We run spot-welding, handling and machine-tending lines in our own plants and pay for every repair ourselves. We need a floor-mounted six-axis industrial robot arm for these jobs.

1. Carry 165 kg at the tool flange, and reach 2,575 mm level from the first axis to the centre of the wrist.
2. Serve stations all round the full circle, and turn the tool at least half a turn each way about its own axis.
3. Move the three main axes at 95 degrees a second or more, and the wrist axes at 130 or more.
4. Return to a taught point within 0.3 mm.
5. Tool face to ISO 9409-1-125-6-M10.
6. Stand on our 1,250 mm square floor plates, which we drill for M20 screws. Our cranes lift 1,400 kg.
7. Work three shifts at 5 to 40 °C among weld spatter and dust. Motors, plugs and gear rooms to IP54.
8. Run on 400 V three-phase from a separate cabinet. Bring 24 V at 4 A and 20 signal lines for the tool to a point on the arm.
9. Stay where it is when power fails. An authorised fitter must be able to free each axis by hand with the drives off; nobody else may.
10. An overrun into an end stop at full speed and load may cost us one small part, not a main one.
11. Any motor must come off without dismantling the arm.
12. We take 200 a year, at no more than €30,000 each without the cabinet.
13. The maker is a machine-building shop that works with a foundry. It can't grind gear teeth, and its lathe takes nothing longer than 650 mm.

# The design

**Ten kilonewton metres on the second axis**

I start with the arm stretched forward. The links are 330 mm from J1 to J2, 1,240 mm to J3, then 200 mm up and 990 mm forward to the wrist centre, with 245 mm more to the tool face. With the lower arm 85° forward and the forearm level, the payload alone puts 165 × 9.81 × 2.47 m = 4,000 N m on J2. With the arm's own weight I estimate 9,900 N m.

Three shifts mean that this has to be held within the continuous rating. A motor alone would need 9,900 / (161 × 0.8) = 77 N m, more than twice what a 5.5 kW servo gives. So J2 gets a balancer. A coil spring rising from 22 to 36 kN over 195 mm stores 36² / (2 × 71.8) = 9.0 kJ. At a shear stress of 600 MPa that takes about 63 kg of spring wire, while I estimate a complete oil balancer at 37 kg.

I use a pulling oil cylinder with two gas accumulators. A 63 mm bore less a 32 mm rod leaves 2,313 mm², so 154 bar pulls 36 kN. On a lever of 191 mm that is about 6,800 N m. That leaves about 3,100 N m at 85°. Further back the cylinder's help falls off faster than the load, so the motor's share peaks at an estimated 4,250 N m, near 45°. The motor gives 35 × 161 × 0.8 = 4,510 N m continuously and 11,330 at its peak. The reducer is rated at 7,000.

A pressure switch stops the robot below 59 bar. I expect a sound balancer to stay above that: a fast return after a long wait at 85° ends at about 64 bar even at 0 °C. The gas is charged to 60 bar, so a slow oil leak can pass unseen until the accumulators run empty. The motor's peak then carries the arm until the robot has stopped, and its brake sees 9,900 / 161 = 61 N m and holds 72. At the 230 bar peak, the barrel's 6 mm wall carries 23 × 63 / 12 = 121 MPa. I estimate that a hot overrun reaches 280 bar, so the rupture disc opens at 300, before the accumulators' limit of 330. The first step is only 7%, so the overrun's pressure and the disc's tolerance still have to be worked out.

**A full circle, with cables through the middle**

A motor on the J1 axis would push the harness outside, where it would have to wrap round the base. I set the motor beside the axis and drive a hollow reducer through a 22/78 gear pair, 163 to 1 in all. The cables rise through a lined tube with 76 mm inside.

J1 lifts no weight. Its reducer allows 7,850 N m at peak, which on an estimated 3,000 kg m² reaches full speed in 0.7 s.

The shop can't grind teeth, so I have them hobbed thin enough to survive the quench. The J1 pair then has up to 0.32 mm of play. Because it lies ahead of the 46:1 reducer, that is 0.32 / 117 / 46 × 2,575 = 0.15 mm at the wrist.

**Three drives through one forearm**

Motors in the wrist would be simple, but three of them weigh 31 kg. There they would load J2 with 31 × 9.81 × 2.23 = 680 N m, against about 360 behind the elbow, and motors and cables would sit among the spatter. I place them behind the elbow and run two tubes and a shaft, one inside another, through the forearm. The two inner ones would be 678 and 751 mm long, too long for the lathe, so each takes a bonded and pinned nose. The bevel gears are bought as lapped pairs.

The payload loads J3 with 165 × 9.81 × 1.25 = 2,020 N m, and forearm and wrist add about 1,200; the drive gives 4,400. J4 gives 890 N m and J5 1,000, against 165 × 9.81 × 0.245 = 397 N m for a payload centred at the flange. J6 gives 590, enough for a load 0.36 m off its axis.

J4's peak of 2,240 N m would use most of the 2,700 N m of tilt that the J5 reducer's bearings bear. The hand therefore has a second bearing on a trunnion in the opposite leg.

A flatter special reducer would make the wrist narrower. The price decides against it: J5 and J6 share one stock size, and the side plate stands further out. For the same reason there are only two sizes of motor.

**Links and their making**

The lower arm hangs on the right of the shoulder, since a second cheek would shut in the J2 motor on the left. It bends outward so that the elbow can sit inboard and keep the forearm on J1's centre plane.

Welding these links from plate costs hours on each of 200 robots; core boxes are paid for once. So they are sand castings, all but the side plate hollow to save weight. Base, turntable, lower arm, wrist body, hand and side plate are ductile iron. Elbow and forearm, the two largest castings beyond J3, are A356 aluminium in T6, which takes weight off J2 and J3. Where the forearm is 172 mm outside and 152 inside, the load at rest bends it with about 2.2 kN m, or 11 MPa. Machined pads and seats carry 3 mm of stock. Motor plate and wrist cover are milled from aluminium plate, gears are case-hardened 16MnCr5, and long shafts are 42CrMo4.

**Stopping without breaking a casting**

A fixed J1 stop, however thin, would lose the width of the 54 mm sleeve on its pin: 54 / 272 rad, or 11° of the turn. I use a dog that the pin swings 25° aside until it meets a cheek, which stops J1 2° beyond each half turn.

In an overrun, J1 bends its 40 mm pin, and J2 and J3 each fold a mild-steel tube. At J2 I reckon with 4.6 kJ over 38 mm, or 120 kN. The first fold takes 150 and the pin that it meets bears 160, so the tube's steel needs an upper limit of strength. These are hand sums, so the first robot gets a crash test.

**Cables, assembly and service**

Power and signals enter at a plate on the rear of the base. Loops of about 1,100 mm at the shoulder and elbow are meant to keep the thickest cable, 13 mm, above a bend of ten diameters; I must still check their tightest bend over the whole swing of J2 and J3. No cable crosses the wrist. Six buttons on the base release the brakes, but only while a key switch is held.

The J1 reducer is bolted under the turntable, and both are lowered onto the base. Then come the arm with its J2 reducer, the elbow, and the forearm with its shafts. Each large motor goes on as soon as its link is up, and the wrist motors follow the shafts. Wrist body and hand are shimmed on the bench, the last J6 cross shaft in place. The balancer is pinned in empty and filled with the arm upright.

Each motor comes off along its own shaft. The arm must be propped first for J2 and J3, the tool for J4 to J6, and the harness loop tied aside for J1. Without payload the arm weighs 9,900 − 4,000 = 5,900 N m on J2 at 85°, less than the balancer's 6,800, so there it can also spring up. J2's motor therefore comes off with the lower arm upright and the forearm level. The balancer's lever is only 4 mm there, and the forearm tips the arm forward with about 1,200 N m, which a crane's sling round the forearm holds. If the motor has died in another pose, the crane brings the arm upright while the fitter frees J2's brake in short taps, standing clear of the arm. If the brake is stuck too, he first lets the balancer's oil out through a hose on the fill valve, so that nothing can push the arm up, and the crane holds it where it stands.

**Against the brief**

- Payload: not yet shown at J2. At 20 °C, with a load centred at the flange and a fully charged balancer, it needs an estimated 4,250 of 4,510 N m; J3 and the wrist have more margin. At 5 °C the gas pulls 5% less and J2 needs about 4,450, so the links' weights must be summed from the model and the cold end tested. In J2's worst pose a load centred more than 160 mm beyond the flange, or a balancer that has lost gas or oil but not yet tripped the switch, takes J2 over its continuous rating. Such loads need a stronger balancer or motor, and the controller must watch J2's current for the leak.
- Reach: met. Fully stretched the links give 2,580 mm. A J2 limit at 76° would leave 330 + 1,203 + 1,010 = 2,543 mm, 32 too few, so the limit lies at 85°, and the stop 2° beyond, for 330 + 1,235 + 1,010 = 2,575 mm. The lower arm's fork is cut back so far that by my sums the rod's eye clears it by about 5 mm even when an overrun has folded the J2 tube.
- Turning: met, ±180° at J1 and ±200° at the tool.
- Speed: met. J1 to J3 make 110 degrees a second and the wrist axes 175, 145 and 240, all within 3,000 rpm at the motors.
- Repeatability: to be tested. The J1 gear pair can take half of the 0.3 mm.
- Tool face: met, with six M10 and a 10 H7 hole on 125 mm, an 80 H7 bore and a 160 h8 spigot.
- Floor: met, about 1.0 × 0.87 m with the connectors. Twice J2's peak torque pulls about 13 kN on the worst of eight M20 screws.
- Mass: met by estimate, 1,100 to 1,200 of 1,400 kg; the first robot is to be weighed.
- IP54: missed at the connectors of base and elbow, else to be tested. The base itself stands open 4 mm above the floor, so the brake board is outside the sealed rooms, and so are the connectors' live backs. Those at the elbow lie in a housing that is open to the rear and the left. Each of the two plates needs a sealed cover behind it; how the cables leave it is to be worked out.
- Three shifts among spatter: not shown. The life of reducers, gears and cables is yet to be calculated, and the bare cable loops need spatter-proof sleeves.
- Supply: met, 400 V for the motors from the cabinet, and for the tool 24 V at 5 A and 24 signals at the elbow.
- Holding without power: met at J1 to J3, with at most 61 of 72 N m on a brake; the wrist brakes need a specified torque and are to be tested.
- Release by hand: met. With the mains gone and no other 24 V source, a person pinned by the arm would stay pinned, so the cabinet holds a standby battery of 24 V and 7 Ah. All six brakes together take 3 × 1 + 3 × 0.6 = 4.8 A, which it gives for about an hour.
- Overrun: to be tested at J1 to J3, missed at J5. J4 to J6 have no end stops, only the controller's limits, so an overrun of J5 can drive the hand against the wrist. J5 needs end stops with a small piece that gives way, sized from the energy; they may cost some swing.
- Motor change: met with the arm or tool propped, at J2 with the lower arm upright or, if its brake is stuck, the balancer emptied.
- Price: not costed; a priced parts list for 200 a year must show whether €30,000 is kept. Stock reducers, two motor sizes, sand castings and unground teeth serve it.

The castings worry me most. Base, forearm, wrist body and hand may hide small voids, so I will have the first ones sectioned.

**Open plugs and a wrist without stops**

The model that follows lacks three changes I ask for above: the sealed covers, J5's end stops and the cable sleeves. All three hold up its release. Its parts list also still lacks the wrist brakes' torque and the upper strength limit for the steel of J2's tubes.

design.py (build123d, millimetres) builds the pieces and their assembly, and ends with product, the parts list, where each made piece names the folder of its shop programs. Its other words: bodies: what moves as one, the first standing still; joins: how the copies of a body hold; joints: a tree, each at 0 in the pose drawn; stops: copies that meet at the end of a range; loops: pins that close a linkage; couples: gears, screws, belts and cables; followers: pushed along until they touch; cables: drawn only; order: each copy with the way it comes from, and how far; show: about six seconds of the product at work; stands: false if it is held, hung or bolted down; mounted: what a wall, door or bench holds; pushed: stays until it is moved on; yearly: how many are made in a year; spec: the ratings, loads, sizes and flows of such a product; drives: what moves each axis; tools: tool points with their payload. Part 1 of 5:

FILE: design.py
import math
from collections import namedtuple
from functools import cache

from build123d import *


# ---------------------------------------------------------------- kinds of feature

Seat = namedtuple("Seat", "on d depth lead inner", defaults=(0, 0))  # a round recess below a plane; at depth 0 a faced ring
Flat = namedtuple("Flat", "on length width")  # a milled face
Groove = namedtuple("Groove", "on bore d depth width")  # a circlip groove in a bore
Sector = namedtuple("Sector", "on inner half")  # a seat for screw heads on a flange, outside a radius and so many degrees to each side of x
Slot = namedtuple("Slot", "on length width depth")  # between two milled cheeks, below a plane
Oblong = namedtuple("Oblong", "on length width depth lead")  # a dowel's slot, along the plane's x
Ramp = namedtuple("Ramp", "on bore length angle")  # leads an O-ring into a bore, ISO 3601-2
Keyway = namedtuple("Keyway", "d z length width depth")  # in a shaft along z, on its +x side
Holes = namedtuple("Holes", "on points d depth thread pitch sink_d sink reamed through", defaults=(0, 0, 0, 0, False, False))
Round = namedtuple("Round", "start outside inside grooves edge bevels", defaults=((), (), 0.5, ()))  # steps are (diameter, up to z); grooves (floor diameter, from, to); bevels: the size of each welded edge, by its z
Teeth = namedtuple("Teeth", "module count start end")
Key = namedtuple("Key", "width height shaft hub")  # DIN 6885: depth in shaft and hub
Screw = namedtuple("Screw", "pitch clear head socket sink")
Motor = namedtuple("Motor", "flange plate body length cap cap_length pilot pilot_length circle screw shaft shaft_length key end_screw")
Reducer = namedtuple("Reducer", "flange body output length nose front back screw points out_screw out_points out_depth bore ways dowels", defaults=(None, None))

METRIC = {3: Screw(0.5, 3.4, 5.5, 2.5, 6.5), 4: Screw(0.7, 4.5, 7, 3, 8), 5: Screw(0.8, 5.5, 8.5, 4, 10), 6: Screw(1, 6.6, 10, 5, 11), 8: Screw(1.25, 9, 13, 6, 15),
          10: Screw(1.5, 11, 16, 8, 18), 12: Screw(1.75, 13.5, 18, 10, 20), 16: Screw(2, 17.5, 24, 14, 26), 20: Screw(2.5, 22, 30, 17, 40)}  # ISO 4762
KEY_5, KEY_6, KEY_10 = Key(5, 5, 3, 2.3), Key(6, 6, 3.5, 2.8), Key(10, 8, 5, 3.3)
STOCK = 3  # on every machined face of a casting
LEAD = 0.8  # lead-in chamfer of a seat
SLIP = 0.04  # a spigot is this much under its seat
PILOT_SLIP = 0.03  # a reducer's ground pilots, h6, are this much under their H7 seats
TIGHT = 0.05  # a pressed pin is this much over its bore
SNUG = 0.01  # and a bearing's seat, k5, this much
BOND = 0.05  # play that retaining compound fills
MITRE_BACKLASH = 0.05  # a lapped mitre gear's teeth are this much thin
# The shop grinds no teeth: spur gears are hobbed thinner by what the quench takes of their play
LEAST_BACKLASH, QUENCH_RUNOUT, QUENCH_GROWTH = 0.04, 0.02, 0.001  # of a mesh, in modules; of a gear and its seat, in modules; a share of the radius
SECTOR_CUTTER = (100, 10)  # diameter and width
SHIM = 0.5  # nominal; shims are picked at assembly, in steps of 0.05
FLOAT = 1  # end play of a bearing that doesn't locate its shaft
DOWEL_FLOAT = 1  # a dowel has this much room each way along its slot
EDGE_BREAK = 0.3  # on the cut edges that a hand meets; it isn't drawn
WELD_BEVEL, NECK_BEVEL = 4, 8
DRILL_POINT = 118
UP, DOWN, FRONT, REAR, LEFT, RIGHT = (0, 0, 1), (0, 0, -1), (1, 0, 0), (-1, 0, 0), (0, 1, 0), (0, -1, 0)
CENTRE = [(0, 0)]


def facing(origin, normal):
    return Plane(origin, x_dir=LEFT if abs(normal[0]) > 0.9 else FRONT, z_dir=normal)


def polar(radius, angle):
    return radius * math.cos(math.radians(angle)), radius * math.sin(math.radians(angle))


def ring(count, radius, start=None):
    return [polar(radius, (180 / count if start is None else start) + 360 * k / count) for k in range(count)]


def groups(centres, rows):
    """Screw groups round the given angles; each row is a radius and its angles from the group's middle."""
    return [polar(radius, centre + angle) for centre in centres for radius, angles in rows for angle in angles]


def corners(x, y):
    return [(x, y), (-x, y), (-x, -y), (x, -y)]


def tapped(on, points, size, thread, pitch=None, through=False, sink_d=0, sink=0):
    pitch = pitch or METRIC[size].pitch
    return Holes(on, points, size, thread if through else thread + 2 * pitch, thread, pitch, sink_d, sink, through=through)


def core_drill(holes):
    """The drill that goes before the tap or the reamer."""
    return holes.d - (0.2 if holes.d <= 13 else 0.5) if holes.reamed else round(holes.d - holes.pitch + 0.01, 1)


def cleared(on, points, size, depth, sink=0):
    return Holes(on, points, METRIC[size].clear, depth, sink_d=METRIC[size].sink if sink else 0, sink=sink, through=True)


def grease_port(on, wall):
    """For a taper plug, DIN 906 M10x1, which seals in its thread."""
    return tapped(on, CENTRE, 10, wall, 1, through=True)


def grease_way(port, length):
    """The drilling that leads on from a port to a room that lies deeper."""
    return Holes(port.on, CENTRE, core_drill(port), length)


def carrier_holes(points, d, depth):
    return Holes(Plane.XY, points, d, depth, through=True)


def dowel_slot(on, located, point, d, depth):
    """Points at the pilot or dowel that locates the piece, so that the dowel in it only keeps the piece from turning."""
    start, end = (on.from_local_coords(place) for place in (located, point))
    return Oblong(Plane(end, x_dir=end - start, z_dir=on.z_dir), d + 2 * DOWEL_FLOAT, d + PILOT_SLIP, depth, 0.5)


def output_slot(on, reducer):
    """In the link that lies on a reducer's output face."""
    (x, y), = reducer.dowels.points
    return dowel_slot(on, *CENTRE, (x, -y), reducer.dowels.d, reducer.dowels.depth + 1)


def zero_mark(origin, normal):
    """One of two holes, on either side of a joint, that take a two-pin gauge with the arm upright and the forearm level."""
    return Holes(Plane(origin, z_dir=normal), CENTRE, 6, 8, reamed=True)


# ---------------------------------------------------------------- axes

SHOULDER_X, SHOULDER_Z = 330, 715  # J2 from J1 and above the floor
ARM_LENGTH, ARM_LEAN = 1240, 12.5  # J2 to J3; the arm stands leaning back
ELBOW_RISE, FOREARM_REACH, HAND_LENGTH = 200, 990, 245  # J3 to J4, to the wrist centre, and on to the tool face
ARM = Location(Plane((SHOULDER_X, 0, SHOULDER_Z), x_dir=(-math.sin(math.radians(ARM_LEAN)), 0, math.cos(math.radians(ARM_LEAN))), z_dir=RIGHT))  # x up the arm, y to the rear, z outward
ELBOW = Pos((ARM * Pos(ARM_LENGTH, 0, 0)).position)
FOREARM = ELBOW * Pos(0, 0, ELBOW_RISE)
WRIST = FOREARM * Pos(FOREARM_REACH, 0, 0)
FLOOR = Location()
J2_RANGE, J3_RANGE = (-60, 85), (-145, 60)  # J2 from upright, J3 from the pose as drawn
OVERRUN = 2  # J1, J2 and J3 meet their buffers this many degrees past the controller's limits

# ---------------------------------------------------------------- bought drives

BIG_MOTOR = Motor(180, 20, 176, 250, 110, 75, 114.3, 8, 100, 12, 35, 79, KEY_10, 12)  # 5.5 kW, 35 N m, 88 peak, 3,000 rpm at most
SMALL_MOTOR = Motor(130, 12, 128, 150, 90, 45, 110, 8, 72.5, 8, 22, 45, KEY_6, 6)  # 1.8 kW, 11.5 N m, 29 peak, 3,000 rpm at most
MOTOR_PAD = 174
BIG_PLUGS, SMALL_PLUGS = (220, 46, 100), (95, 28, 30)  # power plug: behind the flange, diameter, height
SIGNAL_PLUG_D, SIGNAL_PLUG_H = 20, 22
# Cycloidal reducers; nose, front, back and length are measured from the output face. Grease passes through a carrier along its cranks, drawn as plain ways
J1_REDUCER = Reducer(440, 370, 330, 157, 8, 103, 133, 12, ring(16, 205), 16, ring(16, 135), 30, 130, carrier_holes(ring(3, 95), 24, 157))
J2_REDUCER = Reducer(395, 345, 310, 135, 8, 55, 85, 12, ring(36, 184.5), 16, ring(12, 135, 0), 30, 58, carrier_holes(ring(3, 60), 24, 135), carrier_holes([polar(105, 15)], 16, 16))
J3_REDUCER = Reducer(345, 296, 262, 125, 10, 27, 52, 12, ring(16, 160), 12, groups((60, 180, 300), ((108, (-27, -9, 9, 27)), (80, (-20, 0, 20)))), 26, 58, carrier_holes(ring(3, 48, 0), 20, 125))
J4_REDUCER = Reducer(256, 220, 200, 95, 8, 41, 61, 8, ring(32, 119), 12, groups((90, 270), ((88, (-24, -8, 8, 24)),)), 23, 72, carrier_holes(ring(2, 62, 0), 16, 95),
                     carrier_holes([polar(88, 22)], 10, 10))
WRIST_REDUCER = Reducer(222, 184, 160, 80, 5, 30, 46, 8, ring(16, 102), 8, groups((60, 180, 300), ((68, (-24, -8, 8, 24)), (48, (-22, 0, 22)))), 17, 36)
J1_RATIO, MAIN_RATIO, J4_RATIO, WRIST_RATIO = 46, 161, 47, 81
INPUTS = {1: (-190, -40, 100), 2: (-120, 170, 0, (35, 98, 170, KEY_10)), 3: (-172, -20, 0, (35, -172, -100, KEY_10)), 4: (-95, -19, 44, (55, -95, -54, KEY_6)),
          5: (-80, -12, 0, (20, -80, -43, KEY_6)), 6: (-80, -12, 0, (20, -80, -43, KEY_6))}  # input gears: from, to, bore, and the keyed socket
BEARINGS = {"6003": (17, 35, 10), "6011": (55, 90, 18), "6210": (50, 90, 20), "6807": (35, 47, 7), "6812": (60, 78, 10), "6902": (15, 28, 7), "6911": (55, 80, 13),
            "3004": (20, 42, 16), "3008": (40, 68, 21), "32004": (20, 42, 15), "5005": (25, 47, 30)}
BEARING_KINDS = {"3004": "double-row angular ball bearing 3004-2RS", "3008": "double-row angular ball bearing 3008-2RS", "32004": "taper roller bearing 32004 X",
                 "5005": "sealed full-complement roller bearing SL04 5005 PP"}
# J1 and J2 stop on pins of tough steel in polyurethane sleeves, which hold the drives' peak torque unharmed. An overrun at full speed, with the rated load at full reach,
# spends one small piece. J1's 5.5 kJ bend its pin 40 degrees at 8,000 N m, and the pin still stands 30 deep behind the dog. J2's 4.6 kJ fold 38 of a crush tube at 120 kN;
# its first fold takes 150 kN, the pin bears 160, and the finger behind the tube 220
BUFFER_PIN_D, BUFFER_PIN_IN, STOP_PIN_D, STOP_PIN_IN, BUFFER_WALL, BUFFER_H, STOP_DROP = 30, 50, 40, 70, 7, 35, 22  # the J1 sleeve hangs so much lower
BUFFER_PIN, STOP_PIN = (Round(-seat, [(d + TIGHT, drop + BUFFER_H + 1), (d + 4, drop + BUFFER_H + 5)], edge=1) for d, seat, drop in ((BUFFER_PIN_D, BUFFER_PIN_IN, 0), (STOP_PIN_D, STOP_PIN_IN, STOP_DROP)))
CRUSH_D, CRUSH_WALL, CRUSH_LENGTH, CRUSH_END = 36, 4, 76, 10
CRUSH_TUBE = Round(0, [(CRUSH_D, CRUSH_LENGTH)], [(CRUSH_D - 2 * CRUSH_WALL, CRUSH_LENGTH - CRUSH_END), (0, CRUSH_LENGTH)])
CRUSH_HOLE = cleared(Plane.XY.offset(CRUSH_LENGTH), CENTRE, 6, CRUSH_END + 1, 6.5)

# ---------------------------------------------------------------- harness

BRACKET_R, BRACKET_HOLE, BRACKET_REACH, BRACKET_SPREAD, BRACKET_THICK = 55, 90, 125, 30, 4
BRACKET_SCREWS = [(BRACKET_REACH, BRACKET_SPREAD), (BRACKET_REACH, -BRACKET_SPREAD)]
BRACKET_PAD, LEAD_PITCH = (26, 88), 15
EARTH_SCREW, LUG_THICK, LUG_END, LUG_BARREL = (BRACKET_REACH, 0), 1, 22, 5.6  # between a bracket's screws; its ring terminal points outward
# Each cable's diameter, and its column and row in the bundle
LEADS = {"J1 power": (13, 1, 3), "J2 power": (13, 1, 0), "J3 power": (13, 0, 1), "J4 power": (10, 0, 2), "J5 power": (10, 1, 1), "J6 power": (10, 1, 2), "User power": (10, 0, 3),
         "J1 encoder": (7, 2, 3), "J2 encoder": (7, 2, 0), "J3 encoder": (7, 2, 1), "J4 encoder": (7, 2, 2), "J5 encoder": (7, 3, 1), "J6 encoder": (7, 3, 2), "User signal": (9, 3, 0),
         "Pressure switch": (5, 3, 3), "Earth": (5, 0, 0)}
SLOTS = {name: ((column - 1.5) * LEAD_PITCH, (row - 1.5) * LEAD_PITCH) for name, (_, column, row) in LEADS.items()}
COLLAR_D, COLLAR_Z, CLIP_WIDTH, SQUEEZE = 86, (6, 20), 12, 0.4  # a hose clip draws each grommet's collar tight on the cables; the rubber is squeezed this much a side

# ---------------------------------------------------------------- base

PAD_D, PAD_H, PLATE_TOP, PLATE_R = 100, 4, 40, 365
FOOT_TIP, FOOT_NOSE = 544, 25
FEET = {45: (460, 152), 135: (412, 200), 225: (460, 152), 315: (412, 200)}  # direction: where the shoulders lie and half their width
ANCHORS = groups(FEET, ((420, (-11.5, 11.5)),))  # for M20 floor bolts
BASE_TOP, DECK_TOP, DECK_UNDER = 343, 215, 185
BASE_SKIN = [(0, 21), (340, 21), (221, 255), (221, 284), (240, 290), (240, BASE_TOP), (0, BASE_TOP)]
BASE_ROOM = [(0, -20), (318, -20), (318, 36), (242, DECK_UNDER - 2), (0, DECK_UNDER - 2)]
BASE_WELL = [(0, DECK_TOP + STOCK), (162, DECK_TOP + STOCK), (162, DECK_TOP + 9), (200, DECK_TOP + 9), (200, 296), (224, 302), (224, BASE_TOP + 20), (0, BASE_TOP + 20)]
BASE_NECK = [(0, DECK_UNDER - 4), (222, DECK_UNDER - 4), (222, 280), (244, 284), (244, BASE_TOP), (0, BASE_TOP)]  # the wall between the well and the box
NICHE_BACK, NICHE_Z, NICHE_HALF = 214, (72, 250), (92, 68)
BOX_REAR, BOX_FRONT, BOX_WIDTH, BOX_TOP, BOX_WALL = -512, -150, 300, 304, 10
HATCH_Z, HATCH_W, HATCH_H = 170, 250, 200
BASE_RIB, BASE_RIB_FROM = 12, 165  # four ribs under the deck
TUBE_D, TUBE_BORE, TUBE_TOP, TUBE_FLANGE, TUBE_SCREWS = 90, 80, 575, 118, ring(4, 52.5)
LINER_WALL = 2
# The J1 stop is a dog that the turntable's pin swings aside until it meets a cheek, so that J1 has its whole turn.
# Its pointed nose stays inside the pin's circle, so that the pin's sleeve swings it back from either cheek without jamming
STOP_R, DOG_AT, DOG, DOG_THICK, DOG_SWING = 272, facing((-400, 0, BOX_TOP + 4), UP), [(0, 32), (135, 16), (151, 6)], 36, 25
DOG_PIN = Round(-40, [(25 + TIGHT, 0), (30 - 2 * SLIP, DOG_THICK + 0.5), (40, DOG_THICK + 6)])
DOG_BORE = Seat(Plane.XY.offset(DOG_THICK), 30, DOG_THICK + 1, 0.5)
CHEEK, CHEEK_AT, DOG_PAD = (62, 84), 85, (170, 290, 24)  # each cheek, its middle along the dog's flank, and the thick roof under them, from wall to wall
BOX_PADS, BOX_PAD = (-116, -39, 39, 116), (30, 56, 12)  # along the box's rear edge
BOX_RIB_AT, BOX_RIB_SLOPE, BOX_RIB = (-306, 235), 40, (120, 18, 10)  # slants down each side of the box
HATCH = facing((BOX_REAR, 0, HATCH_Z), REAR)
HATCH_SCREWS = corners(133, 114) + [(133, 0), (-133, 0)]
J1_OUTPUT = facing((0, 0, DECK_TOP), DOWN)
J1_DECK_HOLES = cleared(facing((0, 0, DECK_UNDER - 2), DOWN), J1_REDUCER.out_points, 16, DECK_TOP - DECK_UNDER + 6, 2)
BASE_CLAMP_HOLES = Holes(facing((0, 0, PLATE_TOP), UP), [polar(490, angle) for angle in FEET], 8, PLATE_TOP, through=True)  # for the fixture's screws
BASE_BRACKET = Plane((-238, 0, 105), x_dir=UP, z_dir=REAR)  # takes the harness's weight off the connectors
# Each of J1 to J4 has its grease inlet on one side of the reducer and its outlet on the other. J1's inlet leads from the niche into a sump under the carrier
SUMP, BASE_PLUG = [(54, 200), (114, 200), (116, DECK_TOP + 10), (52, DECK_TOP + 10)], grease_port(facing((NICHE_BACK, 0, 204), FRONT), 11)
SUMP_LOBE = 138  # reaches out to the inlet, between two of the deck's screws
J1_MARK = 80
DOG_BOSS_END = DOG_PIN.start - 14
BASE_CUTS = [
    *(Seat(facing((x, y, 0), DOWN), PAD_D + 8, 0) for x, y in ANCHORS),
    Seat(facing((0, 0, DECK_UNDER - 2), DOWN), TUBE_FLANGE + 4, 2),
    Seat(facing((0, 0, DECK_UNDER), DOWN), TUBE_D, DECK_TOP - DECK_UNDER + STOCK + 1, LEAD),
    Seat(facing((0, 0, DECK_TOP + 6), UP), J1_REDUCER.output, 6, LEAD),
    Holes(facing((0, 0, PLATE_TOP), UP), ANCHORS, 24, PLATE_TOP + 4, sink_d=44, sink=2, through=True),
    J1_DECK_HOLES,
    tapped(facing((0, 0, DECK_UNDER), DOWN), TUBE_SCREWS, 5, 12),
    tapped(HATCH, HATCH_SCREWS, 6, 12),
    tapped(BASE_BRACKET, [*BRACKET_SCREWS, EARTH_SCREW], 8, 14),
    Seat(facing((0, 0, DECK_TOP + 9), UP), J1_REDUCER.body + 18, 3),  # leaves the reducer's case 2 to turn in
    Seat(DOG_AT, 70, 0),
    Holes(DOG_AT, CENTRE, 25, 2 - DOG_PIN.start, reamed=True),
    tapped(facing((0, 0, PLATE_TOP), UP), [polar(430, angle) for angle in FEET], 20, PLATE_TOP - PAD_H, through=True),  # for four eyebolts
    Holes(facing((0, 0, PLATE_TOP), UP), [polar(385, angle) for angle in (45, 225)], 20, PLATE_TOP, reamed=True, through=True),  # for the floor plate's two locating pins
    zero_mark((*polar(240, J1_MARK), 325), (*polar(1, J1_MARK), 0)),
    grease_way(BASE_PLUG, NICHE_BACK - SUMP_LOBE + 8),
    BASE_PLUG,
]
HATCH_PLATE = (286, 250, 4)
POWER_INLET, SIGNAL_INLET, WRIST_INLET = (-60, -72), (74, -72), (-60, -17)  # on the plate, y counts downward
SIZE_16B, SIZE_24B, INLET = 103, 130, (44, 34)  # heavy-duty connectors: the two sizes by their screws' pitch; width and height
INLET_CUT, INLET_WINDOW = (21, 35), (114, 44)  # the cut-out: so much shorter than that pitch, and its width
INLET_SCREWS = {size: corners(size / 2, 16) for size in (SIZE_16B, SIZE_24B)}
HATCH_SOCKETS = {POWER_INLET: SIZE_24B, SIGNAL_INLET: SIZE_16B, WRIST_INLET: SIZE_16B}
KEY_AT, KEY_HOLE, KEY_DEPTH = (100, -12), 19, 34  # the key switch that must be held for the brake buttons to work
BOARD, BOARD_AT, BOARD_GAP, BOARD_SCREWS = (190, 80, 1.6), (0, 48), 12, corners(89, 34) + [(25, -34), (-25, -34)]
BUTTONS = [(-62.5 + 25 * k, -22) for k in range(6)]  # brake release, J1 to J6
BUTTON_HOLE, LAMP_AT, LAMP_HOLE = 16, (-80, 0), 5
BRAKE_PLUGS, SUPPLY_PLUG, KEY_PLUG, PLUG_HEIGHT = [(x, 23) for x, _ in BUTTONS], (82, 18), (82, -8), 7  # on the back of the board

# ---------------------------------------------------------------- turntable

TABLE_UNDER, MOTOR_PAD_Z, J1_MOTOR_X, DOME_X = 348, 560, -150, -45
TABLE_SKIN = [(0, TABLE_UNDER - STOCK), (241, TABLE_UNDER - STOCK), (275, 380), (275, 418), (255, 425), (0, 425)]
DOME_SKIN = [(0, 352), (186, 352), (275, 419), (275, 427), (216, 457), (208, 472), (194, 472), (135, 525), (0, 525)]
DOME_ROOM = [(0, 384), (205, 384), (224, 398), (224, 434), (184, 456), (128, 510), (0, 510)]
DOME_RIB, DOME_RIB_THICK = [(162, 460), (266, 426), (204, 484), (162, 500)], 18  # down its right side
LIP_AT, LIP_R, LIP_Z = (30, 25), 272, (378, 392)
REST_AT, REST_BOSS = (54, 274), (84, 48, 44)  # the casting stands on it while its right side is cut
DRUM_R, DRUM_Y, DRUM_WEB = 212, (-35, 62), (-10, 26)
SHOULDER_WEB = [(66, 420), (240, 386), (294, 386), (486, 572), (SHOULDER_X, SHOULDER_Z), (130, 770), (66, 540)]
# The web under the drum is a closed box, since the balancer and J1 twist it. Its core stands in a window of the left wall
WEB_ROOM, WEB_ROOM_Y = [(86, 424), (232, 424), (246, 462), (318, 462), (450, 582), (SHOULDER_X, SHOULDER_Z), (140, 744), (86, 538)], (-13, 40)
WEB_WINDOW, WEB_WINDOW_R = facing((132, DRUM_Y[1] - 2, 545), LEFT), 22
# Its toe spreads into the table's rim, with a cove on each side: there it carries 75 MPa at full reach, and 55 more each way at J1's peak torque
TOE_PLAN, TOE_TOP, TOE_COVES = [(150, -158), (222, -158), (370, -20), (370, 45), (225, 150), (150, 150)], 426, (25, 40)
GUSSET, GUSSET_AT, GUSSET_THICK = [(0, 420), (100, 420), (100, 428), (0, 560)], (205, 52), 26  # braces the web on the left: out from it, and height
RIM_ROOM = [(0, 388), (236, 388), (254, 396), (254, 410), (0, 410)]
J2_MOTOR_Y, MOTOR_NECK_R = 170, 90
BUFFER_R, BUFFER_ANGLES, BUFFER_EAR, CLAMP_TAIL = 224, (-25, 65), (30, 62), (11, 16, 50)  # each ear's radius and depth; its tail for the fixture: degrees on, radius, depth
STOP_FACE, STOP_BOSS = facing((STOP_R, 0, 374), DOWN), (34, 60)  # under the solid toe of the web, for the J1 stop pin: radius and height
STOP_SEAT = Seat(STOP_FACE, STOP_PIN_D, STOP_PIN_IN + 1, LEAD)
PINION_BEARING, PINION_BOSS = 70, (58, 62, 87)  # the J1 pinion's own bearing, below the motor's face; its boss: radius, from, to
PIVOT = Vector(-483, -275, 665)  # the balancer's rear pin
PIVOT_FACE, PIVOT_BOSS_R, PIVOT_BOSS_Y, PIVOT_PIN_D, PIVOT_PIN_IN = -235, 68, (-229, -70), 50, 50
OUTRIGGER = [(-490, -222, -76, 602, 729), (-400, -212, -40, 532, 729), (-320, -192, 10, 478, 729), (-256, -160, 50, 428, 729)]  # x, y from and to, z from and to
OUTRIGGER_POCKET = [(-420, -196, 10, 570, 715), (-320, -172, 94, 498, 715), (-272, -146, 134, 474, 715)]  # opens to the left
OUTRIGGER_DECK, OUTRIGGER_DECK_Z = [(-266, -130), (-190, -120), (-190, -70), (-230, -70), (-230, 40), (-266, 40)], (534, 554)  # ties it to the J1 motor's pad
OUTRIGGER_RIB_Y = 24  # under that deck
BUTTRESS, BUTTRESS_Y = [(-268, 430), (-90, 470), (-90, 524), (-200, 590), (-268, 680)], (-136, -110)  # takes the balancer's pull past the J1 motor into the dome
J1_MOTOR = facing((J1_MOTOR_X, 0, MOTOR_PAD_Z), UP)
J2_MOTOR = facing((SHOULDER_X, J2_MOTOR_Y, SHOULDER_Z), LEFT)
J2_OUTPUT = facing((SHOULDER_X, DRUM_WEB[0], SHOULDER_Z), LEFT)
DRUM_FACE = facing((SHOULDER_X, DRUM_Y[0], SHOULDER_Z), RIGHT)
PIVOT_PLANE = facing((PIVOT.X, PIVOT_FACE, PIVOT.Z), RIGHT)
BIG_MOTOR_SCREWS, SMALL_MOTOR_SCREWS = ring(4, BIG_MOTOR.circle), ring(4, SMALL_MOTOR.circle)
J2_DRUM_HOLES = cleared(J2_OUTPUT.offset(DRUM_WEB[1] - DRUM_WEB[0]), J2_REDUCER.out_points, 16, 40, 2)
BUFFER_SEATS = [Seat(Plane(DRUM_FACE.location * Pos(polar(BUFFER_R, angle))), BUFFER_PIN_D, BUFFER_PIN_IN + 1, LEAD) for angle in BUFFER_ANGLES]
DRUM_CLAMP_HOLES = Holes(DRUM_FACE, [polar(BUFFER_R, angle + CLAMP_TAIL[0]) for angle in BUFFER_ANGLES], 8, CLAMP_TAIL[2] + 2, through=True)  # for the fixture's screws
TABLE_CLAMP_HOLES = [Holes(facing((0, 0, TOE_TOP), UP), [polar(283, -21)], 6, 54, through=True),
                     Holes(facing((0, 0, LIP_Z[1]), UP), [polar(294, 52), polar(285, 90)], 6, 20, through=True)]  # for the fixture's screws
OUTRIGGER_HOLES = Holes(facing((0, -213, 0), RIGHT), [(x, z) for x in (-405, -380, -355) for z in (648, 682)], 8, 54, through=True)  # for the fixture's screws
J1_PLUGS = [grease_port(facing((-85, 110, 525), UP), 22), grease_port(Plane((*polar(275, 115), 403), z_dir=(*polar(1, 115), 0)), 24)]  # grease out, and the gear room's drain
J2_PLUGS = [grease_port(facing((SHOULDER_X, 100, SHOULDER_Z + side * (MOTOR_NECK_R + 3)), (0, 0, side)), 22) for side in (-1, 1)]
TABLE_PLUGS, PLUG_BOSS_R = J1_PLUGS + J2_PLUGS, 12
TABLE_BRACKET = Plane((0, 0, 600), x_dir=LEFT, z_dir=UP)
TURNTABLE_CUTS = [
    Seat(facing((0, 0, TABLE_UNDER), DOWN), 500, 0),
    Seat(facing((0, 0, TABLE_UNDER), DOWN), J1_REDUCER.body, 26, LEAD),
    Flat(J1_MOTOR, MOTOR_PAD + 2, MOTOR_PAD + 16),
    Seat(facing((0, 0, MOTOR_PAD_Z), UP), 131, 0),
    Seat(J1_MOTOR, BIG_MOTOR.pilot, 12, LEAD),
    Seat(facing((0, 0, MOTOR_PAD_Z), UP), 110, 12, LEAD),
    Seat(DRUM_FACE, J2_REDUCER.body + 6, 19),
    Seat(DRUM_FACE.offset(-19), J2_REDUCER.output, 6, LEAD),
    Seat(PIVOT_PLANE, 100, 0),
    Seat(PIVOT_PLANE, PIVOT_PIN_D, PIVOT_PIN_IN, LEAD),
    Seat(J2_MOTOR, 244, 0),
    Seat(J2_MOTOR, BIG_MOTOR.pilot, 18, LEAD),
    tapped(facing((0, 0, TABLE_UNDER), DOWN), J1_REDUCER.points, 12, 24),
    tapped(J1_MOTOR, BIG_MOTOR_SCREWS, 12, 24),
    tapped(J2_MOTOR, BIG_MOTOR_SCREWS, 12, 24),
    tapped(PIVOT_PLANE.offset(-PIVOT_PIN_IN), CENTRE, 16, 34),
    J2_DRUM_HOLES,
    output_slot(J2_OUTPUT.reverse(), J2_REDUCER),
    *BUFFER_SEATS,
    Seat(STOP_FACE.offset(26), 2 * STOP_BOSS[0] + 4, 26),
    Seat(J1_MOTOR.offset(-PINION_BOSS[1]), BEARINGS["6911"][1], PINION_BOSS[2] - PINION_BOSS[1] + 1, LEAD),
    zero_mark((*polar(302.5, J1_MARK), 400), (*polar(1, J1_MARK), 0)),
    zero_mark((SHOULDER_X + DRUM_R, -15, SHOULDER_Z), FRONT),
    *TABLE_PLUGS,
    tapped(TABLE_BRACKET, BRACKET_SCREWS, 8, 14),
]
CENTRE_GEAR_Z = 405
CENTRE_TEETH, J1_PINION_TEETH = Teeth(3, 78, 30, 55), Teeth(3, 22, 98, 127)
CENTRE_GEAR = Round(0, [(146, 30), (240, 55)], [(108, 45), (190, 55)])
CENTRE_GEAR_HOLES = cleared(Plane.XY.offset(45), ring(6, 64), 8, 45)
J1_PINION = Round(10, [(52, PINION_BEARING), (55 + SNUG, PINION_BEARING + 13), (58, 98), (72, 127)], [(35, 80), (43, 127)])  # z from the motor's face
CABLE_TUBE = Round(DECK_UNDER - 6, [(TUBE_FLANGE, DECK_UNDER), (TUBE_D - 0.15, TUBE_TOP)], [(TUBE_BORE, TUBE_TOP)], [(TUBE_D - 3.2, 200, 202.7)], 1)
TUBE_HOLES = cleared(facing((0, 0, CABLE_TUBE.start), DOWN), TUBE_SCREWS, 5, 6)

# ---------------------------------------------------------------- lower arm: x up the arm, y to the rear, z outward

HUB_R, HUB_FACE, HUB_RIM, HUB_DISC_R, HUB_DISC = 199, 95, 171, 172, 200
HEAD_R, HEAD_INNER, HEAD_OUTER, HEAD_SEAT, POCKET_FLOOR = 150, 305, 476, 312, 426
ARM_HALF = [(0, 195), (93, 185), (243, 154), (413, 131), (582, 119), (750, 115), (916, 121), (1080, 137), (ARM_LENGTH, HEAD_R)]
ARM_OUTER = [(-220, 316), (-15, 330), (93, 344), (243, 373), (413, 408), (582, 438), (750, 458), (916, 469), (1080, HEAD_OUTER)]
ARM_INNER = [(-220, 100), (90, 100), (243, 130), (413, 178), (582, 215), (750, 247), (916, 277), (1040, 298), (1130, HEAD_INNER)]
ARM_EDGE, ARM_WALL = 22, 11
ARM_ROOM = [(-60, -220), (1085, -220), (1085, 220), (112, 220), (112, 134), (-60, 134)]
SCOOP = [(-4, -230), (18, -120), (23, -60), (9, 25), (-40, 94), (-110, 150)]  # its roof at the hub's rim
SCOOP_SLOPE = 0.28
CRANK, LUG_R, LUG_Z, FORK_Z, FORK_R, ROD_PIN_D = (-15, 192), 52, (140, 334), (248, 302), 44, 25
FORK_GAP, FORK_PAD_R, FORK_OPENS = 48, 29, 105  # between the milled pads on the fork's cheeks, whose flanks lead the rod eye in; the angle of its mouth
FORK_SLOT = Slot(Plane(Pos(*CRANK, sum(FORK_Z) / 2) * Rot(0, 0, FORK_OPENS) * facing((FORK_PAD_R, 0, 0), FRONT).location), 2 * FORK_PAD_R, FORK_GAP, 2 * FORK_PAD_R)
POCKET_R, POCKET_OFFSET, POCKET_BITE = 132, 230, 186
PADS, PAD_SIZE = ((282, 386, 12), (945, HEAD_OUTER, 0)), (62, 21)  # oval pads: place along the arm, height and slope
WINDOWS, WINDOW_SIZE = ((400, 40), (860, 30)), (150, 96)  # cable windows in the inner wall
ARM_BRACKETS = [Plane((*window, z), x_dir=FRONT, z_dir=DOWN) for window, z in zip(WINDOWS, (154, 252))]
# A hollow in the rear flank takes the balancer's manifold and upper accumulator while the rear crush tube folds: its axis, the places and radii of its round ends, and its wall's rim
RELIEF_AXIS, RELIEF, RELIEF_RIM = Pos(480, 126, -PIVOT.Y) * Rot(0, 0, -10), [(-136, 77), (26, 82)], 117
# Two fingers, cast on the ends of a flange of the hub, carry the crush tubes that meet the J2 buffers: where they end, and the height of the tubes
FINGER_END, CRUSH_Z = 38, 56
CRUSH_ANGLE = 10  # J2 runs on so far while a tube folds
CRUSH_X, BUFFER_Y = polar(BUFFER_R, CRUSH_ANGLE)
FINGER_FACE = BUFFER_Y - BUFFER_PIN_D / 2 - BUFFER_WALL - CRUSH_LENGTH
FINGER = [(199, FINGER_FACE), (243, FINGER_FACE), (243, -87), (205, -133), (174, -133)]
STOP_LUG, STOP_LUG_Z, STOP_LUG_HOLES = [(180, 0), (245, -54), (245, -88), (178, -169)], (HUB_FACE + 2, HUB_FACE + 50), [polar(222, -41.5), polar(222, -47.5)]
FINGERS = {way: Plane(Rot(0, 0, buffer - way * (OVERRUN + CRUSH_ANGLE) + tilt - 90)) for way, buffer, tilt in zip((1, -1), BUFFER_ANGLES, J2_RANGE)}  # by the way that each strikes
CRUSH_SEATS = [Plane(finger.location * facing((CRUSH_X, way * FINGER_FACE, CRUSH_Z), (0, way, 0)).location) for way, finger in FINGERS.items()]
# Two blocks under the head carry the J3 bumpers, which the elbow's ears meet squarely. Each bumper's stud clamps a crush tube to its block:
# the tube holds the drive's peak torque unharmed, and folds in an overrun at speed
BUMPER_R, BUMPER_ANGLE, BUMPER_Z, BUMPER, BUMPER_STUD = 208, 38, 260, (40, 10), 60
BUMPER_TUBE_WALL, BUMPER_TUBE_LENGTH, BUMPER_TUBE_END = 3, 46, 6
BUMPER_TUBE = Round(0, [(CRUSH_D, BUMPER_TUBE_LENGTH)], [(CRUSH_D - 2 * BUMPER_TUBE_WALL, BUMPER_TUBE_LENGTH - BUMPER_TUBE_END), (0, BUMPER_TUBE_LENGTH)])
BUMPER_TUBE_HOLE = cleared(Plane.XY.offset(BUMPER_TUBE_LENGTH), CENTRE, 8, BUMPER_TUBE_END + 1)
ELBOW_STOPS = {side: Plane(Pos(ARM_LENGTH, 0, 0) * Rot(0, 0, 180 + side * BUMPER_ANGLE) * Pos(BUMPER_R, -side * (BUMPER[1] + BUMPER_TUBE_LENGTH))) for side in (1, -1)}
ELBOW_STOP, ELBOW_STOP_Z = [(-22, 0), (22, 0), (22, -26), (0, -54), (-22, -54)], 236  # outward from its seat, and towards the ear
STOP_WALL = [(1000, 200), (1120, 200), (1120, 326), (1000, 326), (940, 280)]  # the arm's inner wall is thicker behind the blocks
BUMPER_SEATS = [Plane(block.location * facing((0, 0, BUMPER_Z), (0, side, 0)).location) for side, block in ELBOW_STOPS.items()]
HUB_PLANE = facing((0, 0, HUB_FACE), DOWN)
J3_HEAD_HOLES = cleared(facing((ARM_LENGTH, 0, POCKET_FLOOR), UP), J3_REDUCER.out_points, 12, POCKET_FLOOR - HEAD_SEAT + 4, 2)
ROD_PIN_HOLE = Holes(facing((*CRANK, LUG_Z[1]), UP), CENTRE, ROD_PIN_D, 114, sink_d=50, sink=2, reamed=True)
CLAMP_EAR = facing((1012, -143, ELBOW_STOP_Z), DOWN)
ARM_CLAMP_HOLES = [*(Holes(finger.offset(STOP_LUG_Z[1]), [(x, way * y) for x, y in STOP_LUG_HOLES], 8, STOP_LUG_Z[1] - HUB_FACE, through=True) for way, finger in FINGERS.items()),
                   Holes(CLAMP_EAR, CENTRE, 6, 16, through=True)]  # for the fixture's screws
FORK_EARS = [Plane(at, x_dir=FORK_SLOT.on.x_dir, z_dir=FORK_SLOT.on.z_dir) for at in ((270, 122, 120), (700, 88, 220))]  # hold the arm while its fork is milled
FORK_CLAMP_HOLES = [Holes(ear, ring(2, 10, 0), 8, 16, through=True) for ear in FORK_EARS]
HEAD_ROOM, HEAD_POSTS = (338, 408), (69, 119, 34)  # the head is hollow round three posts: their radii and half angle
HUB_ROOM = [(0, 60), (J2_REDUCER.body / 2 - STOCK, 60), (J2_REDUCER.body / 2 - STOCK, 154), (152, 184), (0, 184)]  # behind the J2 reducer
HEAD_SUMP, HEAD_INLET_X = (60, HEAD_SEAT + 15), -25  # in front of the J3 carrier: radius and floor; a lobe reaches out to the inlet
ARM_PLUGS = [grease_port(Plane((*polar(HUB_R, 125), 158), z_dir=(*polar(1, 125), 0)), 36), grease_port(facing((ARM_LENGTH + HEAD_INLET_X, HEAD_R + 2, 324), LEFT), 11)]  # grease into J2 and J3
LOWER_ARM_CUTS = [
    Seat(HUB_PLANE, 2 * HUB_R + 4, 0),
    Seat(HUB_PLANE, J2_REDUCER.body, 52, LEAD),
    Seat(facing((ARM_LENGTH, 0, HEAD_INNER), DOWN), J3_REDUCER.output + 10, 0),
    Seat(facing((ARM_LENGTH, 0, HEAD_INNER), DOWN), J3_REDUCER.output, HEAD_SEAT - HEAD_INNER, LEAD),
    tapped(HUB_PLANE, J2_REDUCER.points, 12, 24),
    J3_HEAD_HOLES,
    FORK_SLOT,
    ROD_PIN_HOLE,
    *(tapped(seat, CENTRE, 8, 18) for seat in BUMPER_SEATS),
    *(tapped(seat, CENTRE, 6, 14) for seat in CRUSH_SEATS),
    grease_way(ARM_PLUGS[1], HEAD_R - HEAD_SUMP[0] - 5),
    *ARM_PLUGS,
    zero_mark((0, -HUB_R, 112), RIGHT),
    zero_mark((ARM_LENGTH, HEAD_R, 332), LEFT),
    *(tapped(bracket, BRACKET_SCREWS, 8, 14) for bracket in ARM_BRACKETS),
    tapped(ARM_BRACKETS[0], [EARTH_SCREW], 8, 14),
]

# ---------------------------------------------------------------- balancer: x along the rod from the rear pin

# Oil in front of the piston pulls the rod in. Two accumulators hold 0.69 l of it at the fill pressure, with the arm upright: 22 kN. At 85 degrees forward the rod is 195 out
# and has pushed 0.45 l more into them: 154 bar, 36 kN on a lever of 191, or 6,800 of the 9,900 N m that arm and payload weigh. At most 4,250 are left to the J2 motor.
PRECHARGE_BAR, TRIP_BAR, FILL_BAR, PEAK_BAR = 60, 59, 95, 230  # the peak ends a fast stroke at 45 C
BURST_BAR = 300  # the oil plug holds a rupture disc, for a balancer that is overfilled, or topped up after it has lost gas
# A pressure switch stops the robot as soon as a leak leaves the arm to the J2 motor alone. A sound balancer stays above its trip pressure:
# after a long wait at 85 degrees, a fast return ends at 70 bar in a hall of 20 C, and at 64 bar at 0 C
CRANK_PIN = (ARM * Pos(*CRANK, -PIVOT.Y)).position
BALANCER_LENGTH = (CRANK_PIN - PIVOT).length
BALANCER = Location(Plane(PIVOT, x_dir=CRANK_PIN - PIVOT, z_dir=(CRANK_PIN - PIVOT).cross(Vector(LEFT))))
EYE_R, EYE_WIDTH, BARREL_D, BARREL_BORE, ROD_D = 68, 73, 75, 63, 32
CYLINDER_EYE = Round(-EYE_WIDTH / 2, [(2 * EYE_R, EYE_WIDTH / 2)], [(PIVOT_PIN_D + 5, EYE_WIDTH / 2)], edge=1)
EYE_FLAT = 60  # the foot's neck is welded on it, with 26 of room for the torch
EYE_SOCKET = [Seat(facing((EYE_R, 0, 0), FRONT), 100, EYE_R - EYE_FLAT), Seat(facing((EYE_FLAT, 0, 0), FRONT), 25, 16, 0.5)]
BARREL_START = 96
CYLINDER_FOOT = Round(46, [(25 - SLIP, EYE_FLAT), (44, 86), (BARREL_D, BARREL_START), (BARREL_BORE - SLIP, 106)], edge=1, bevels={EYE_FLAT: NECK_BEVEL, BARREL_START: WELD_BEVEL})
BARREL = Round(BARREL_START, [(BARREL_D, 412)], [(BARREL_BORE, 412)], edge=1, bevels={BARREL_START: WELD_BEVEL})
BREATHER = tapped(Plane.XY.offset(106), [(0, -27.5)], 5, 20, through=True)  # through the foot; it vents the dry side of the piston by a filter
MANIFOLD_X, MANIFOLD_HALF, MANIFOLD_WIDTH, PORT_AT, PORT_TILT, PASSAGE_X = (398, 465), 114, 100, (405, 88), 20, 438
PORTS = [Plane((PORT_AT[0], 0, side * PORT_AT[1]), x_dir=LEFT, z_dir=(-math.cos(math.radians(PORT_TILT)), 0, side * math.sin(math.radians(PORT_TILT)))) for side in (1, -1)]
GLAND_FACE, GLAND_SCREWS = facing((MANIFOLD_X[1], 0, 0), FRONT), ring(6, 41, 0)
OIL_PLUGS = [tapped(facing((PASSAGE_X, 0, side * MANIFOLD_HALF), (0, 0, side)), CENTRE, 10, 11, 1) for side in (1, -1)]
GAUGE_PORT, SWITCH_PORT = (tapped(facing((PASSAGE_X, MANIFOLD_WIDTH / 2, z), LEFT), CENTRE, 10, 11, 1) for z in (60, -60))
SWITCH_LENGTH = 56
MANIFOLD_CUTS = [
    Seat(facing((MANIFOLD_X[0], 0, 0), REAR), BARREL_D + 0.1, 14, LEAD),
    Seat(GLAND_FACE, BARREL_BORE + 1, 54, LEAD),
    *(Holes(plug.on, CENTRE, 9, 86, through=True) for plug in OIL_PLUGS),
    *OIL_PLUGS,
    *(tapped(port, CENTRE, 22, 16, 1.5) for port in PORTS),
    *(Holes(port, CENTRE, 9, 36) for port in PORTS),
    GAUGE_PORT,
    SWITCH_PORT,
    *(Holes(port.on, CENTRE, 6, 49) for port in (GAUGE_PORT, SWITCH_PORT)),
    tapped(GLAND_FACE, GLAND_SCREWS, 8, 16),
]
GLAND = Round(-17, [(BARREL_BORE + 1 - SLIP, 0), (98, 16), (56, 34)], [(ROD_D + 0.1, 30), (37.5, 34)], [(59.2, -12, -8), (42, 2, 10), (40, 26, 31.2)])  # grooves for O-ring, rod seal and an ISO 6195 A wiper
GLAND_HOLES = cleared(Plane.XY.offset(16), GLAND_SCREWS, 8, 16)
ROD_THREAD, ROD_THREADS = (24, 2), ((-500, -472), (-58, -88))
# Piston and eye are tightened against the rod's shoulders with 270 N m, or 70 kN: the rod is held by its flats, the eye by its neck, and the piston by two pin holes.
# An O-ring on a plain spigot keeps the oil from the piston's thread
ROD_SPIGOT, PISTON_FRONT, ROD_FLATS_AF = 25, -456, 27
PISTON_ROD = Round(-500, [(24, -468), (ROD_SPIGOT - SLIP, PISTON_FRONT), (ROD_D, -92), (24, -58)], grooves=[(21, -472, -468), (22, -463.5, -460.8), (21, -92, -88)], edge=1)  # z from the crank pin
ROD_FLATS = [Flat(facing((side * ROD_FLATS_AF / 2, 0, -104), (side, 0, 0)), 2 * ROD_D, 18) for side in (1, -1)]
PISTON = Round(-500, [(BARREL_BORE - 0.4, PISTON_FRONT)], [(24, -470), (ROD_SPIGOT, PISTON_FRONT)], [(60, -498, -492.4), (53, -482, -474.5), (60, -463.6, -458)])  # a U-cup between two guide rings
PISTON_HOLES = Holes(facing((0, 0, PISTON.start), DOWN), ring(2, 21), 8, 8)
ROD_EYE_R, ROD_EYE_WIDTH, ROD_EYE_NECK, ROD_EYE_END = 36, 44, 44, -92
ROD_EYE_PLUG = grease_port(facing((0, ROD_EYE_R, 0), LEFT), 14)  # over the bearing's grease groove
ROD_EYE_CUTS = [Seat(facing((0, 0, ROD_EYE_WIDTH / 2), UP), BEARINGS["5005"][1] - SNUG, ROD_EYE_WIDTH + 1, 0.5), tapped(facing((ROD_EYE_END, 0, 0), REAR), CENTRE, 24, 38, 2), ROD_EYE_PLUG]
ROD_SPACER = (FORK_GAP - BEARINGS["5005"][2]) / 2 - 0.1
PIVOT_PIN = Round(-PIVOT_PIN_IN, [(PIVOT_PIN_D - SLIP, 80), (76, 88)], [(17.5, 70), (26, 88)], edge=1)  # the cylinder floats 1 each way on it, and lines up with the fork
ROD_PIN = Round(-108, [(ROD_PIN_D - SLIP, -32), (ROD_PIN_D + TIGHT, 0), (48, 3), (68, 8)])
ROD_PIN_PULLER = tapped(Plane.XY.offset(ROD_PIN.outside[-1][1]), CENTRE, 10, 16)  # draws the pin when the balancer is changed
ACCUMULATOR_D, ACCUMULATOR_LENGTH, ACCUMULATOR_NECK = 146, 176, 26

# ---------------------------------------------------------------- elbow: x forward from J3, z up

ELBOW_HALF, ELBOW_REAR, ELBOW_FRONT, ELBOW_WALL, GEAR_WALL = 144, 78, 190, 12, 160
GEARBOX_Z, GEARBOX_CORNER, GEAR_ROOM = (92, 358), 42, (244, 226, 25)  # the room: width, height, its middle above J4
ELBOW_SIDE = [(ELBOW_FRONT - STOCK, 110), (ELBOW_FRONT - STOCK, -110), (76, -196), (-30, -196), (-30, 60), (100, 110)]
ELBOW_ROOM = [(175, 92), (175, -104), (72, -184), (-120, -184), (-120, 92)]  # open to the rear and the left
RIM_R, RIM_Y, NECK_R, J3_MOTOR_Y = 183, (-285, -235), 171, -130
EAR_R, EAR_ANGLES = 228, [ARM_LEAN - 90 + side * (BUMPER_ANGLE + OVERRUN) + limit for side, limit in zip((-1, 1), J3_RANGE)]  # their faces lie on radii
EARS = [polar(170, EAR_ANGLES[0]), polar(EAR_R, EAR_ANGLES[0]), (8, 234), (50, 176), (150, 116), (194, 116), polar(EAR_R, EAR_ANGLES[1]), polar(170, EAR_ANGLES[1]), (110, 110)]
ELBOW_RIBS, ELBOW_RIB = (10, 48, 85, 125, 165, 205, 245), 12
SHELF, SHELF_Y = [(0, 140), (0, 168), (52, 208), (ELBOW_FRONT - STOCK, 208), (ELBOW_FRONT - STOCK, -110), (120, -110)], -186  # the shoulder that ties gearbox and front wall to the drum
SHELF_RIBS, SHELF_EDGE = (72, 142), 8  # along its top
DRUM_COVE, SHELF_COVE = 30, 20  # blend the shoulder into the drum and into the gearbox
FLOOR_RIB, FLOOR_RIB_X = [(-134, 94), (-134, -36), (-4, 94)], (94, 118)  # braces the gearbox's floor on the right wall, in front of the J3 motor
SHELF_CORE_AT, SHELF_CORE_R, SHELF_CORE_X = (-104, 134), 22, 104  # the gear room bulges into the shoulder's heaviest place
DRUM_FLOOR, NOTCH_Y, NOTCH_R, MOTOR_WINDOW_R = -181, -165, (20, 4), 36  # the notch round the motor plate has an upright and a lower fillet; the window is in the left wall
ROOT_R, ROOT_SCREWS, ROOT_DOWELS = 141, ring(20, 127), [(127, 0)]
USER_AT, USER_PAD = (38, -30), (176, 158)  # the user's connector plate: y, z and size
USER_SCREWS, USER_SOCKETS = corners(78, 69), {(12, 40): SIZE_16B, (8, -38): SIZE_16B}

WRIST_MOTORS = {4: (69, 92), 5: (-69, 92), 6: polar(84, -30)}  # y, z from the forearm's axis
PINION_ROOM, PLATE_BORES = 53, {4: 84, 5: 100, 6: 100}  # the gear room bulges round each pinion, and the plate lets it through
MOTOR_FACE, PLATE_SIZE, PLATE_CORNER = 55, (292, 270, 27), 22  # the motor plate: width, height, its middle above J4
PLATE_SCREWS = [(133, 22), (-133, 22), (131, -70), (-131, -70), (0, 148), (-30, -98)]
PLATE_DOWELS = [(133, -8), (-133, -8)]
J3_FLANGE = facing((0, RIM_Y[0], 0), RIGHT)
J3_MOTOR = facing((0, J3_MOTOR_Y, 0), LEFT)
ROOT_FACE = facing((ELBOW_FRONT, 0, ELBOW_RISE), FRONT)
USER_FACE = facing((ELBOW_FRONT, *USER_AT), FRONT)
GEARBOX_FACE = facing((ELBOW_REAR, 0, ELBOW_RISE), REAR)
TOP_PADS, TOP_PAD = (-20, 85), (96, 30, 5)
ELBOW_PLUGS = [*(grease_port(facing((125, ELBOW_HALF, z), LEFT), 24) for z in (154, 280)),
               *(grease_port(facing((-118, J3_MOTOR_Y - 2, z), LEFT), 11) for z in (-68, 68))]  # of the gearbox and of J3
ELBOW_CLAMP_HOLES = [Holes(J3_FLANGE, [(-14, 214), (12, 204)], 6, 52, through=True),  # for the fixture's screws
                     tapped(USER_FACE.offset(STOCK), USER_SCREWS, 6, 20, through=True)]
ELBOW_BRACKET = facing((-15 - BRACKET_REACH, 0, ELBOW_SIDE[2][1]), DOWN)
GEARBOX_FLAT = Flat(facing((ELBOW_REAR, 0, 224), REAR), 302, 278)
J3_MOTOR_FLAT = Flat(Plane(J3_MOTOR.origin, x_dir=REAR, z_dir=LEFT), MOTOR_PAD + 2, MOTOR_PAD + 2)
ELBOW_CUTS = [
    Seat(J3_FLANGE, J3_REDUCER.flange + 2, 25),
    Seat(J3_FLANGE.offset(-25), J3_REDUCER.body, 20, LEAD),
    Seat(J3_MOTOR, BIG_MOTOR.pilot, 24, LEAD),
    Flat(facing((ELBOW_FRONT, 0, 116), FRONT), 292, 460),
    Seat(ROOT_FACE, BEARINGS["6011"][1], 24, LEAD),
    tapped(J3_FLANGE.offset(-25), J3_REDUCER.points, 12, 34),
    tapped(J3_MOTOR, BIG_MOTOR_SCREWS, 12, 24),
    tapped(ROOT_FACE, ROOT_SCREWS, 10, 22),
    Holes(ROOT_FACE, ROOT_DOWELS, 8, 14, reamed=True),
    zero_mark((-RIM_R, RIM_Y[1] - 12, 0), REAR),
    tapped(GEARBOX_FACE, [(y, -z) for y, z in PLATE_SCREWS], 8, 20),
    Holes(GEARBOX_FACE, [(y, -z) for y, z in PLATE_DOWELS], 8, 14, reamed=True),
    *(tapped(facing((135, y, GEARBOX_Z[1] + TOP_PAD[2]), UP), [(-30, 0), (30, 0)], 8, 14) for y in TOP_PADS),
    *(grease_way(port, J3_MOTOR_Y - DRUM_FLOOR) for port in ELBOW_PLUGS[2:]),
    *ELBOW_PLUGS,
    tapped(ELBOW_BRACKET, BRACKET_SCREWS, 8, ELBOW_WALL, through=True),
]
# The motor plate lies with its motor face on z = 0 and its joint face at the top; x is the robot's y.
PLATE_THICK = ELBOW_REAR - MOTOR_FACE
PLATE_OUTSIDE, PLATE_INSIDE = Plane((0, 0, 0), x_dir=FRONT, z_dir=DOWN), Plane.XY.offset(PLATE_THICK)
PLATE_HOLES = cleared(PLATE_OUTSIDE, [(y, -z) for y, z in PLATE_SCREWS], 8, PLATE_THICK, 9)
MOTOR_PLATE_CUTS = [
    *(Seat(facing((y, z, 0), DOWN), SMALL_MOTOR.pilot, 10, LEAD) for y, z in WRIST_MOTORS.values()),
    *(Seat(facing((y, z, 10), DOWN), PLATE_BORES[axis], PLATE_THICK - 9) for axis, (y, z) in WRIST_MOTORS.items()),
    Seat(PLATE_INSIDE, BEARINGS["6902"][1], BEARINGS["6902"][2] + FLOAT, 0.4),
    *(tapped(facing((y, z, 0), DOWN), SMALL_MOTOR_SCREWS, 8, 16) for y, z in WRIST_MOTORS.values()),
    PLATE_HOLES,
    Holes(PLATE_INSIDE, PLATE_DOWELS[:1], 8, 12, reamed=True),
    dowel_slot(PLATE_INSIDE, *PLATE_DOWELS, 8, 11),
]
USER_PLATE, USER_HOODS = (172, 154, 4), ((66, 76), (44, 54))

# Wrist drive behind the elbow, z forward from J3
GEAR_TEETH = {4: Teeth(2, 78, 139, 156), 5: Teeth(2, 69, 114, 131), 6: Teeth(2, 40, 82, 100)}
PINION_TEETH = {4: Teeth(2, 37, 138, 157), 5: Teeth(2, 46, 113, 132), 6: Teeth(2, 44, 81, 101)}
GEARS = {4: Round(139, [(160, 156), (66, 166)], [(55, 166)]), 5: Round(108, [(50, 114), (142, 131)], [(35, 131)]), 6: Round(82, [(84, 100)], [(17, 100)])}
PINIONS = {4: Round(66, [(38, 113), (40 + SNUG, 134), (46, 138), (78, 157)], [(22, 101), (30, 157)]), 5: Round(65, [(40, 113), (96, 132)], [(22, 101), (30, 132)]),
           6: Round(65, [(40, 81), (92, 101)], [(22, 101)])}
PINION_SLEEVE = Round(65, [(PLATE_BORES[4] + 0.14, ELBOW_REAR), (92, 84), (80, 137)], [(BEARINGS["3008"][1] + BOND, 134), (62, 137)], edge=1)  # shrunk into the plate; it carries the long J4 pinion close to its teeth
CROSS_X = -148  # the wrist's cross shafts, behind the wrist centre
APEX = FOREARM_REACH + CROSS_X
J4_SEAL = 648  # where the J4 reducer's grease room ends
J4_TUBE = Round(132, [(55 + SNUG, 184), (60, J4_SEAL - 8), (55 - SLIP, 719)], [(47, 139 + FLOAT), (44, 719)], [(52, 136.85, 139)])
SPLICE, SPLICE_PIN = 690, 675  # the two inner shafts are longer than the lathe: each takes a nose, which is slid in with retaining compound, lined up and spring-pinned
J5_TUBE = Round(104, [(35 - SLIP, 131), (35 + SNUG, 139), (40, SPLICE)], [(24, SPLICE - 32), (32, SPLICE)], [(33, 106.4, 108)])
NOSE_BEARING, J5_HUB = 50, 84  # behind the apex: the J6 shaft's front bearing, inside the J5 driving mitre, and the end of that mitre's hub
J5_NOSE = Round(SPLICE - 30, [(32 - BOND, SPLICE), (40, APEX - J5_HUB - 0.5), (35 - BOND, APEX - NOSE_BEARING - 10)], [(24, APEX - NOSE_BEARING - 12), (30, APEX - NOSE_BEARING - 10)])
J6_SHAFT = Round(71, [(15 + SNUG, 78), (17 - BOND, 100), (22, SPLICE)], [(0, SPLICE - 32), (14, SPLICE)], [(16.2, 80.9, 82)])
J6_NOSE = Round(SPLICE - 30, [(14 - BOND, SPLICE), (20, APEX - NOSE_BEARING - 10), (17 + SNUG, APEX - NOSE_BEARING), (17 - BOND, APEX - 20)])
SPLICE_D = 5
J5_SPLICE, J6_SPLICE = (Holes(facing((0, d / 2, SPLICE_PIN), LEFT), CENTRE, SPLICE_D, d + 2, through=True) for d in (40, 22))
J4_KEYWAYS = [Keyway(55, 152, 22, 6, 3.5), Keyway(55, 699, 32, 6, 3.5)]
J5_KEYWAYS = [Keyway(35, 120, 20, 6, 3.5), Keyway(35, APEX - 73, 20, 6, 3.5)]
J6_KEYWAYS = [Keyway(17, 91, 16, 5, 3), Keyway(17, APEX - 35, 25, 5, 3)]

# ---------------------------------------------------------------- forearm: z along it, forward from J3; y is up

FOREARM_END, ROOT_THICK, WASHER = 713, 23, (10.5, 20, 2)
FOREARM_SKIN = [(0, 181), (48, 181), (48, 187), (ROOT_R, 187), (ROOT_R, 215), (114, 217), (112, 228), (86, 292), (79, 600), (83, 640), (98, 652), (128, 656), (128, FOREARM_END + STOCK), (0, FOREARM_END + STOCK)]
FOREARM_ROOM = [(0, 170), (37, 170), (37, 204), (98, 208), (98, 232), (76, 290), (69, 600), (72, 638), (29, 640), (29, J4_SEAL + 8), (80, J4_SEAL + 8), (92, 668), (107, 672), (107, 730), (0, 730)]
FOREARM_BOSSES, BOSS_SPREAD, BOSS_TOP, BOSS_D = (350, 500), 40, 88, 26
FOREARM_PAD, FOREARM_PAD_SIZE = facing((0, -88, 470), RIGHT), (30, 80)
FOREARM_PLUGS = [grease_port(Plane((*polar(128, angle), 668), z_dir=(*polar(1, angle), 0)), 44) for angle in (-36, 36)]  # of J4
ROOT_BACK = Seat(Plane.XY.offset(ELBOW_FRONT + ROOT_THICK), 290, 0, inner=232)
ROOT_HOLES = cleared(ROOT_BACK.on, ROOT_SCREWS, 10, ROOT_THICK)
